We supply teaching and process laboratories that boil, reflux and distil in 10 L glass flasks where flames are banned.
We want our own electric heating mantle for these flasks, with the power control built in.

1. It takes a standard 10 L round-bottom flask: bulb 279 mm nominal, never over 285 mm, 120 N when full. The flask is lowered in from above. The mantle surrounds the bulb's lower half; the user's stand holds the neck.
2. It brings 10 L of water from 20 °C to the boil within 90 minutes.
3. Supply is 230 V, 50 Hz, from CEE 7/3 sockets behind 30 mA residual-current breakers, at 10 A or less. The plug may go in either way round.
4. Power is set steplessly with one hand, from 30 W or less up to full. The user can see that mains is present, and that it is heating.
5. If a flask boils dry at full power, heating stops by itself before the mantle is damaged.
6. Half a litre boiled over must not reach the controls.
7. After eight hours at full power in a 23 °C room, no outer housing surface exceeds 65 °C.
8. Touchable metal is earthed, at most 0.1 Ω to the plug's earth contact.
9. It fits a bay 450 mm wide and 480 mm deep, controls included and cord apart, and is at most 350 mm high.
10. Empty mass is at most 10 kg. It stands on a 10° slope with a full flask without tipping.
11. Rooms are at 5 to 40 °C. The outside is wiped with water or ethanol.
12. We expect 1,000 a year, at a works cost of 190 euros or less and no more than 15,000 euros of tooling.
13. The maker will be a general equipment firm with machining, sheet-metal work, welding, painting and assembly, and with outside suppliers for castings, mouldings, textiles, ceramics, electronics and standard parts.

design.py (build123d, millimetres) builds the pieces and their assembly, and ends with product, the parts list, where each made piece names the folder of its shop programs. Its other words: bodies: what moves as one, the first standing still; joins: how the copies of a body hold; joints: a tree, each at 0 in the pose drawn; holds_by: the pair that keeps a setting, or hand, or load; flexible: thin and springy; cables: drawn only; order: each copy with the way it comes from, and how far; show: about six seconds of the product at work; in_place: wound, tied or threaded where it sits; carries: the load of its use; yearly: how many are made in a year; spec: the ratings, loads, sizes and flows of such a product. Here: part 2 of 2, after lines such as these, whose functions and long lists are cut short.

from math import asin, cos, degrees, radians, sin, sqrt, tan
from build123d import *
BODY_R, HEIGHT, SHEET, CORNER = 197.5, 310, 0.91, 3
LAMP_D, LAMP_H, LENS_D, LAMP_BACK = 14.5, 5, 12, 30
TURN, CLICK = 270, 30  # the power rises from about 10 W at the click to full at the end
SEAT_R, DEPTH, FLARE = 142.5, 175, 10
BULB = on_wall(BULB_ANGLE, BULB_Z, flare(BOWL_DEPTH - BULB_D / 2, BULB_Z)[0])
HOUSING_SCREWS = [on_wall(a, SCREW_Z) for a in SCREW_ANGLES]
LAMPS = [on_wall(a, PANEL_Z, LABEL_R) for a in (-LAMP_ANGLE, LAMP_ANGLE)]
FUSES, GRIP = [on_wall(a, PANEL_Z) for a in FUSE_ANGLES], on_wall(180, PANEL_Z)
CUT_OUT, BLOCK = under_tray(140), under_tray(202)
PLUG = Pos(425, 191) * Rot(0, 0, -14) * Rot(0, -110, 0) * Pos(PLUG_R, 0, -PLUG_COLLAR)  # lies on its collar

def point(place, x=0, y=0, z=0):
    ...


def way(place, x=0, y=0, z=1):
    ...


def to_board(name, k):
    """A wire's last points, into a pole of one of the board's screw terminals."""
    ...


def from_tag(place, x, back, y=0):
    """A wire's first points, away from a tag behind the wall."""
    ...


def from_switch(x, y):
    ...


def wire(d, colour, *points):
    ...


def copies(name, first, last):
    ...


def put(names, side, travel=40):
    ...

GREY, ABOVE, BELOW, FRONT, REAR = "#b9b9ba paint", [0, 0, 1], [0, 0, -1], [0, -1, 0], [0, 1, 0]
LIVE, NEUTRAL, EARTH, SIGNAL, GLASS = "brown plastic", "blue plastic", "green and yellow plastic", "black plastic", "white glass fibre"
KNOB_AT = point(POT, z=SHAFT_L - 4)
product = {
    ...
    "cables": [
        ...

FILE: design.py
        *[wire(1.5, SIGNAL, *from_tag(LAMPS[0], x, LAMP_BACK), (-25, -146 - x, 54), *from_switch(-2 * x, 6)[::-1]) for x in (3, -3)],
        wire(1.5, SIGNAL, *from_tag(LAMPS[1], -3, LAMP_BACK), (73, -110, 48), *to_board("lamp", 1)),
        wire(1.5, SIGNAL, *from_tag(LAMPS[1], 3, LAMP_BACK), (96, -118, 54), (136, -35, 54), (98, 40, 58), point(CUT_OUT, 4, -40, 30), point(CUT_OUT, 8, -26, 18)),
    ],
    "order": [
        {"group": "tray", "steps": [
            {"put": ["Tray-1"]}, put("Spout-1", BELOW), put(copies("Clinch nut", 1, 4), ABOVE), put([*copies("Grommet", 1, 4), "Thermal cut-out-1", "Terminal block-1"], BELOW),
            put(copies("Screw M3", 11, 14), BELOW), put("Earth screw-1", ABOVE),
            *[put(name, BELOW) for name in ("Toothed washer-5", "Earth nut-5")], put("Insulating pad-1", ABOVE)]},
        {"group": "heater", "steps": [
            {"put": ["Nest-1"]}, put("Screen-1", BELOW, 220), {"put": ["Heating element-1", "Glass sleeve-1"], "in_place": "wound"}, {"put": ["Liner-1"], "in_place": "wound"},
            # The probe is sealed to its cut-out: it passes the tray's grommet and the bowl's hole before it is curved, and the tray stays beside the heater
            put("Cut-out probe-1", way(BULB)), put("Insulating bowl-1", BELOW, 220), {"put": ["Draw cord-1"], "in_place": "tied"}]},
        {"group": "support", "steps": [{"put": ["Support ring-1"]}, put(copies("Clinch nut", 5, 9), ABOVE)]},
        {"group": "drum", "steps": [
            {"put": ["Shell-1"]}, *[put(f"Clinch nut-{k}", way(p, z=-1)) for k, p in enumerate(HOUSING_SCREWS, 10)],
            put("Earth stud-3", FRONT), put("@support", ABOVE, 200), put("Top ring-1", ABOVE),  # then coated, with threads and stud masked
            put("Rim strip-1", BELOW, 240), put("@heater", BELOW, 240), {"put": ["Glass wool-1"], "in_place": "poured"},
            put("@tray", BELOW, 80), put(copies("Tray screw", 1, 5), BELOW, 70),
            *[put(name, BELOW) for name in ("Earth terminal-5", "Earth terminal-6", "Toothed washer-4", "Earth nut-4")],
            *[put(name, FRONT, 10) for name in ("Earth washer-3", "Earth terminal-3", "Earth terminal-4", "Toothed washer-3", "Earth nut-3")]]},
        {"group": "regulator", "steps": [
            {"put": ["Regulator board-1"]}, put("Heat sink-1", ABOVE), put(copies("Screw M3", 9, 10), BELOW), put("Triac-1", ABOVE, 60), put("Screw M3-15", FRONT)]},
        {"put": ["Base pan-1"]}, put("Drain tube-1", ABOVE, 90), put(copies("Earth stud", 1, 2), ABOVE, 90),  # then coated
        *[put([f"Foot-{k}", f"Foot washer-{k}"], BELOW) for k in range(1, 5)],
        put(copies("Foot screw", 1, 4), BELOW), put(copies("Foot nut", 1, 4), ABOVE, 90),
        put("Panel label-1", FRONT), put("Bush washer-1", REAR), put(["Potentiometer-1", "Potentiometer shaft-1"], REAR), put("Potentiometer nut-1", FRONT),
        put(["Power lamp-1", "Red lens-1"], way(LAMPS[0])), put(["Heat lamp-1", "Green lens-1"], way(LAMPS[1])),
        *[put(f"Fuse holder-{k}", way(p)) for k, p in enumerate(FUSES, 1)], *[put(f"Bezel washer-{k}", way(p, z=-1)) for k, p in enumerate(LAMPS, 1)],
        *[put(f"Panel nut-{k}", way(p, z=-1)) for k, p in enumerate(LAMPS + FUSES, 1)],
        put("Cord grip-1", REAR), put(["Mains plug-1", "Plug contacts-1"], ABOVE),
        *[put(copies(name, 1, 2), ABOVE, 90) for name in ("Earth washer", "Earth terminal", "Toothed washer", "Earth nut")],
        put(copies("Standoff", 1, 4), ABOVE, 90), put(copies("Screw M3", 1, 4), BELOW), put("@regulator", ABOVE, 90), put(copies("Screw M3", 5, 8), ABOVE, 90),
        put("@drum", ABOVE), *[put(f"Housing screw-{k}", way(p)) for k, p in enumerate(HOUSING_SCREWS, 1)],
        put("Knob-1", FRONT),
    ],
    "show": [{"move": {"power": CLICK}, "seconds": 0.8}, {"light": True, "seconds": 1}, {"move": {"power": TURN}, "seconds": 2.5}, {"move": {"power": 150}, "seconds": 1.7}],
    "carries": [{"on": ["Nest-1"], "newtons": 120}],
    "spec": {
        "size": [None, None, HEIGHT], "grams": 8100, "volts": 230, "watts": 1200,
        "hot": {"Heating element-1": 600, "Glass sleeve-1": 500, "Screen-1": 500},  # the nest's face is rated 450 C
        "mates": [], "wetted": [], "meets": ["water", "ethanol"], "range_c": [5, 40],  # the mates are the 10 L flask in the nest and the plug's socket
        "work": [{"drive": "power", "by": "finger", "out": "power", "travel": TURN}],
        "acts": [
            {"act": "lower the full flask into the nest", "mate": "10 L round-bottom flask", "from": DEPTH, "to": 0, "hold": "Base pan-1", "by": ["weight"],
             "curve": [[DEPTH, -120], [2, -120], [0, 0]], "source": "worked"},
            {"act": "plug in", "mate": "earthed socket CEE 7/3", "from": 0, "to": 19, "grip": "Mains plug-1", "at": point(PLUG, z=30), "by": ["the socket's contact springs"],
             "curve": [[0, 0], [6, 40], [19, 30]], "source": "usual for an earthed plug"},
            *[{"act": act, "joint": "power", "from": curve[0][0], "to": curve[-1][0], "grip": "Knob-1", "at": KNOB_AT, "hold": "Base pan-1",
               "by": [["Potentiometer shaft-1", "Potentiometer-1"], by], "curve": curve, "source": "usual for a switched potentiometer"} for act, by, curve in (
                ("knob detent: switch on", "the bought switch's cam", [[0, 12], [20, 50], [25, 5], [CLICK, 12]]),
                ("set the power", "grease", [[CLICK, 12], [TURN - 2, 12], [TURN, 40]]),
                ("knob detent: switch off", "the bought switch's cam", [[TURN, 12], [CLICK, 12], [10, 50], [5, 5], [0, 12]]))],
            {"act": "lift the full flask out", "mate": "10 L round-bottom flask", "from": 0, "to": 200, "hold": "Base pan-1", "by": ["weight"],
             "curve": [[0, 0], [2, 120], [200, 120]], "source": "worked"},
        ],
    },
}
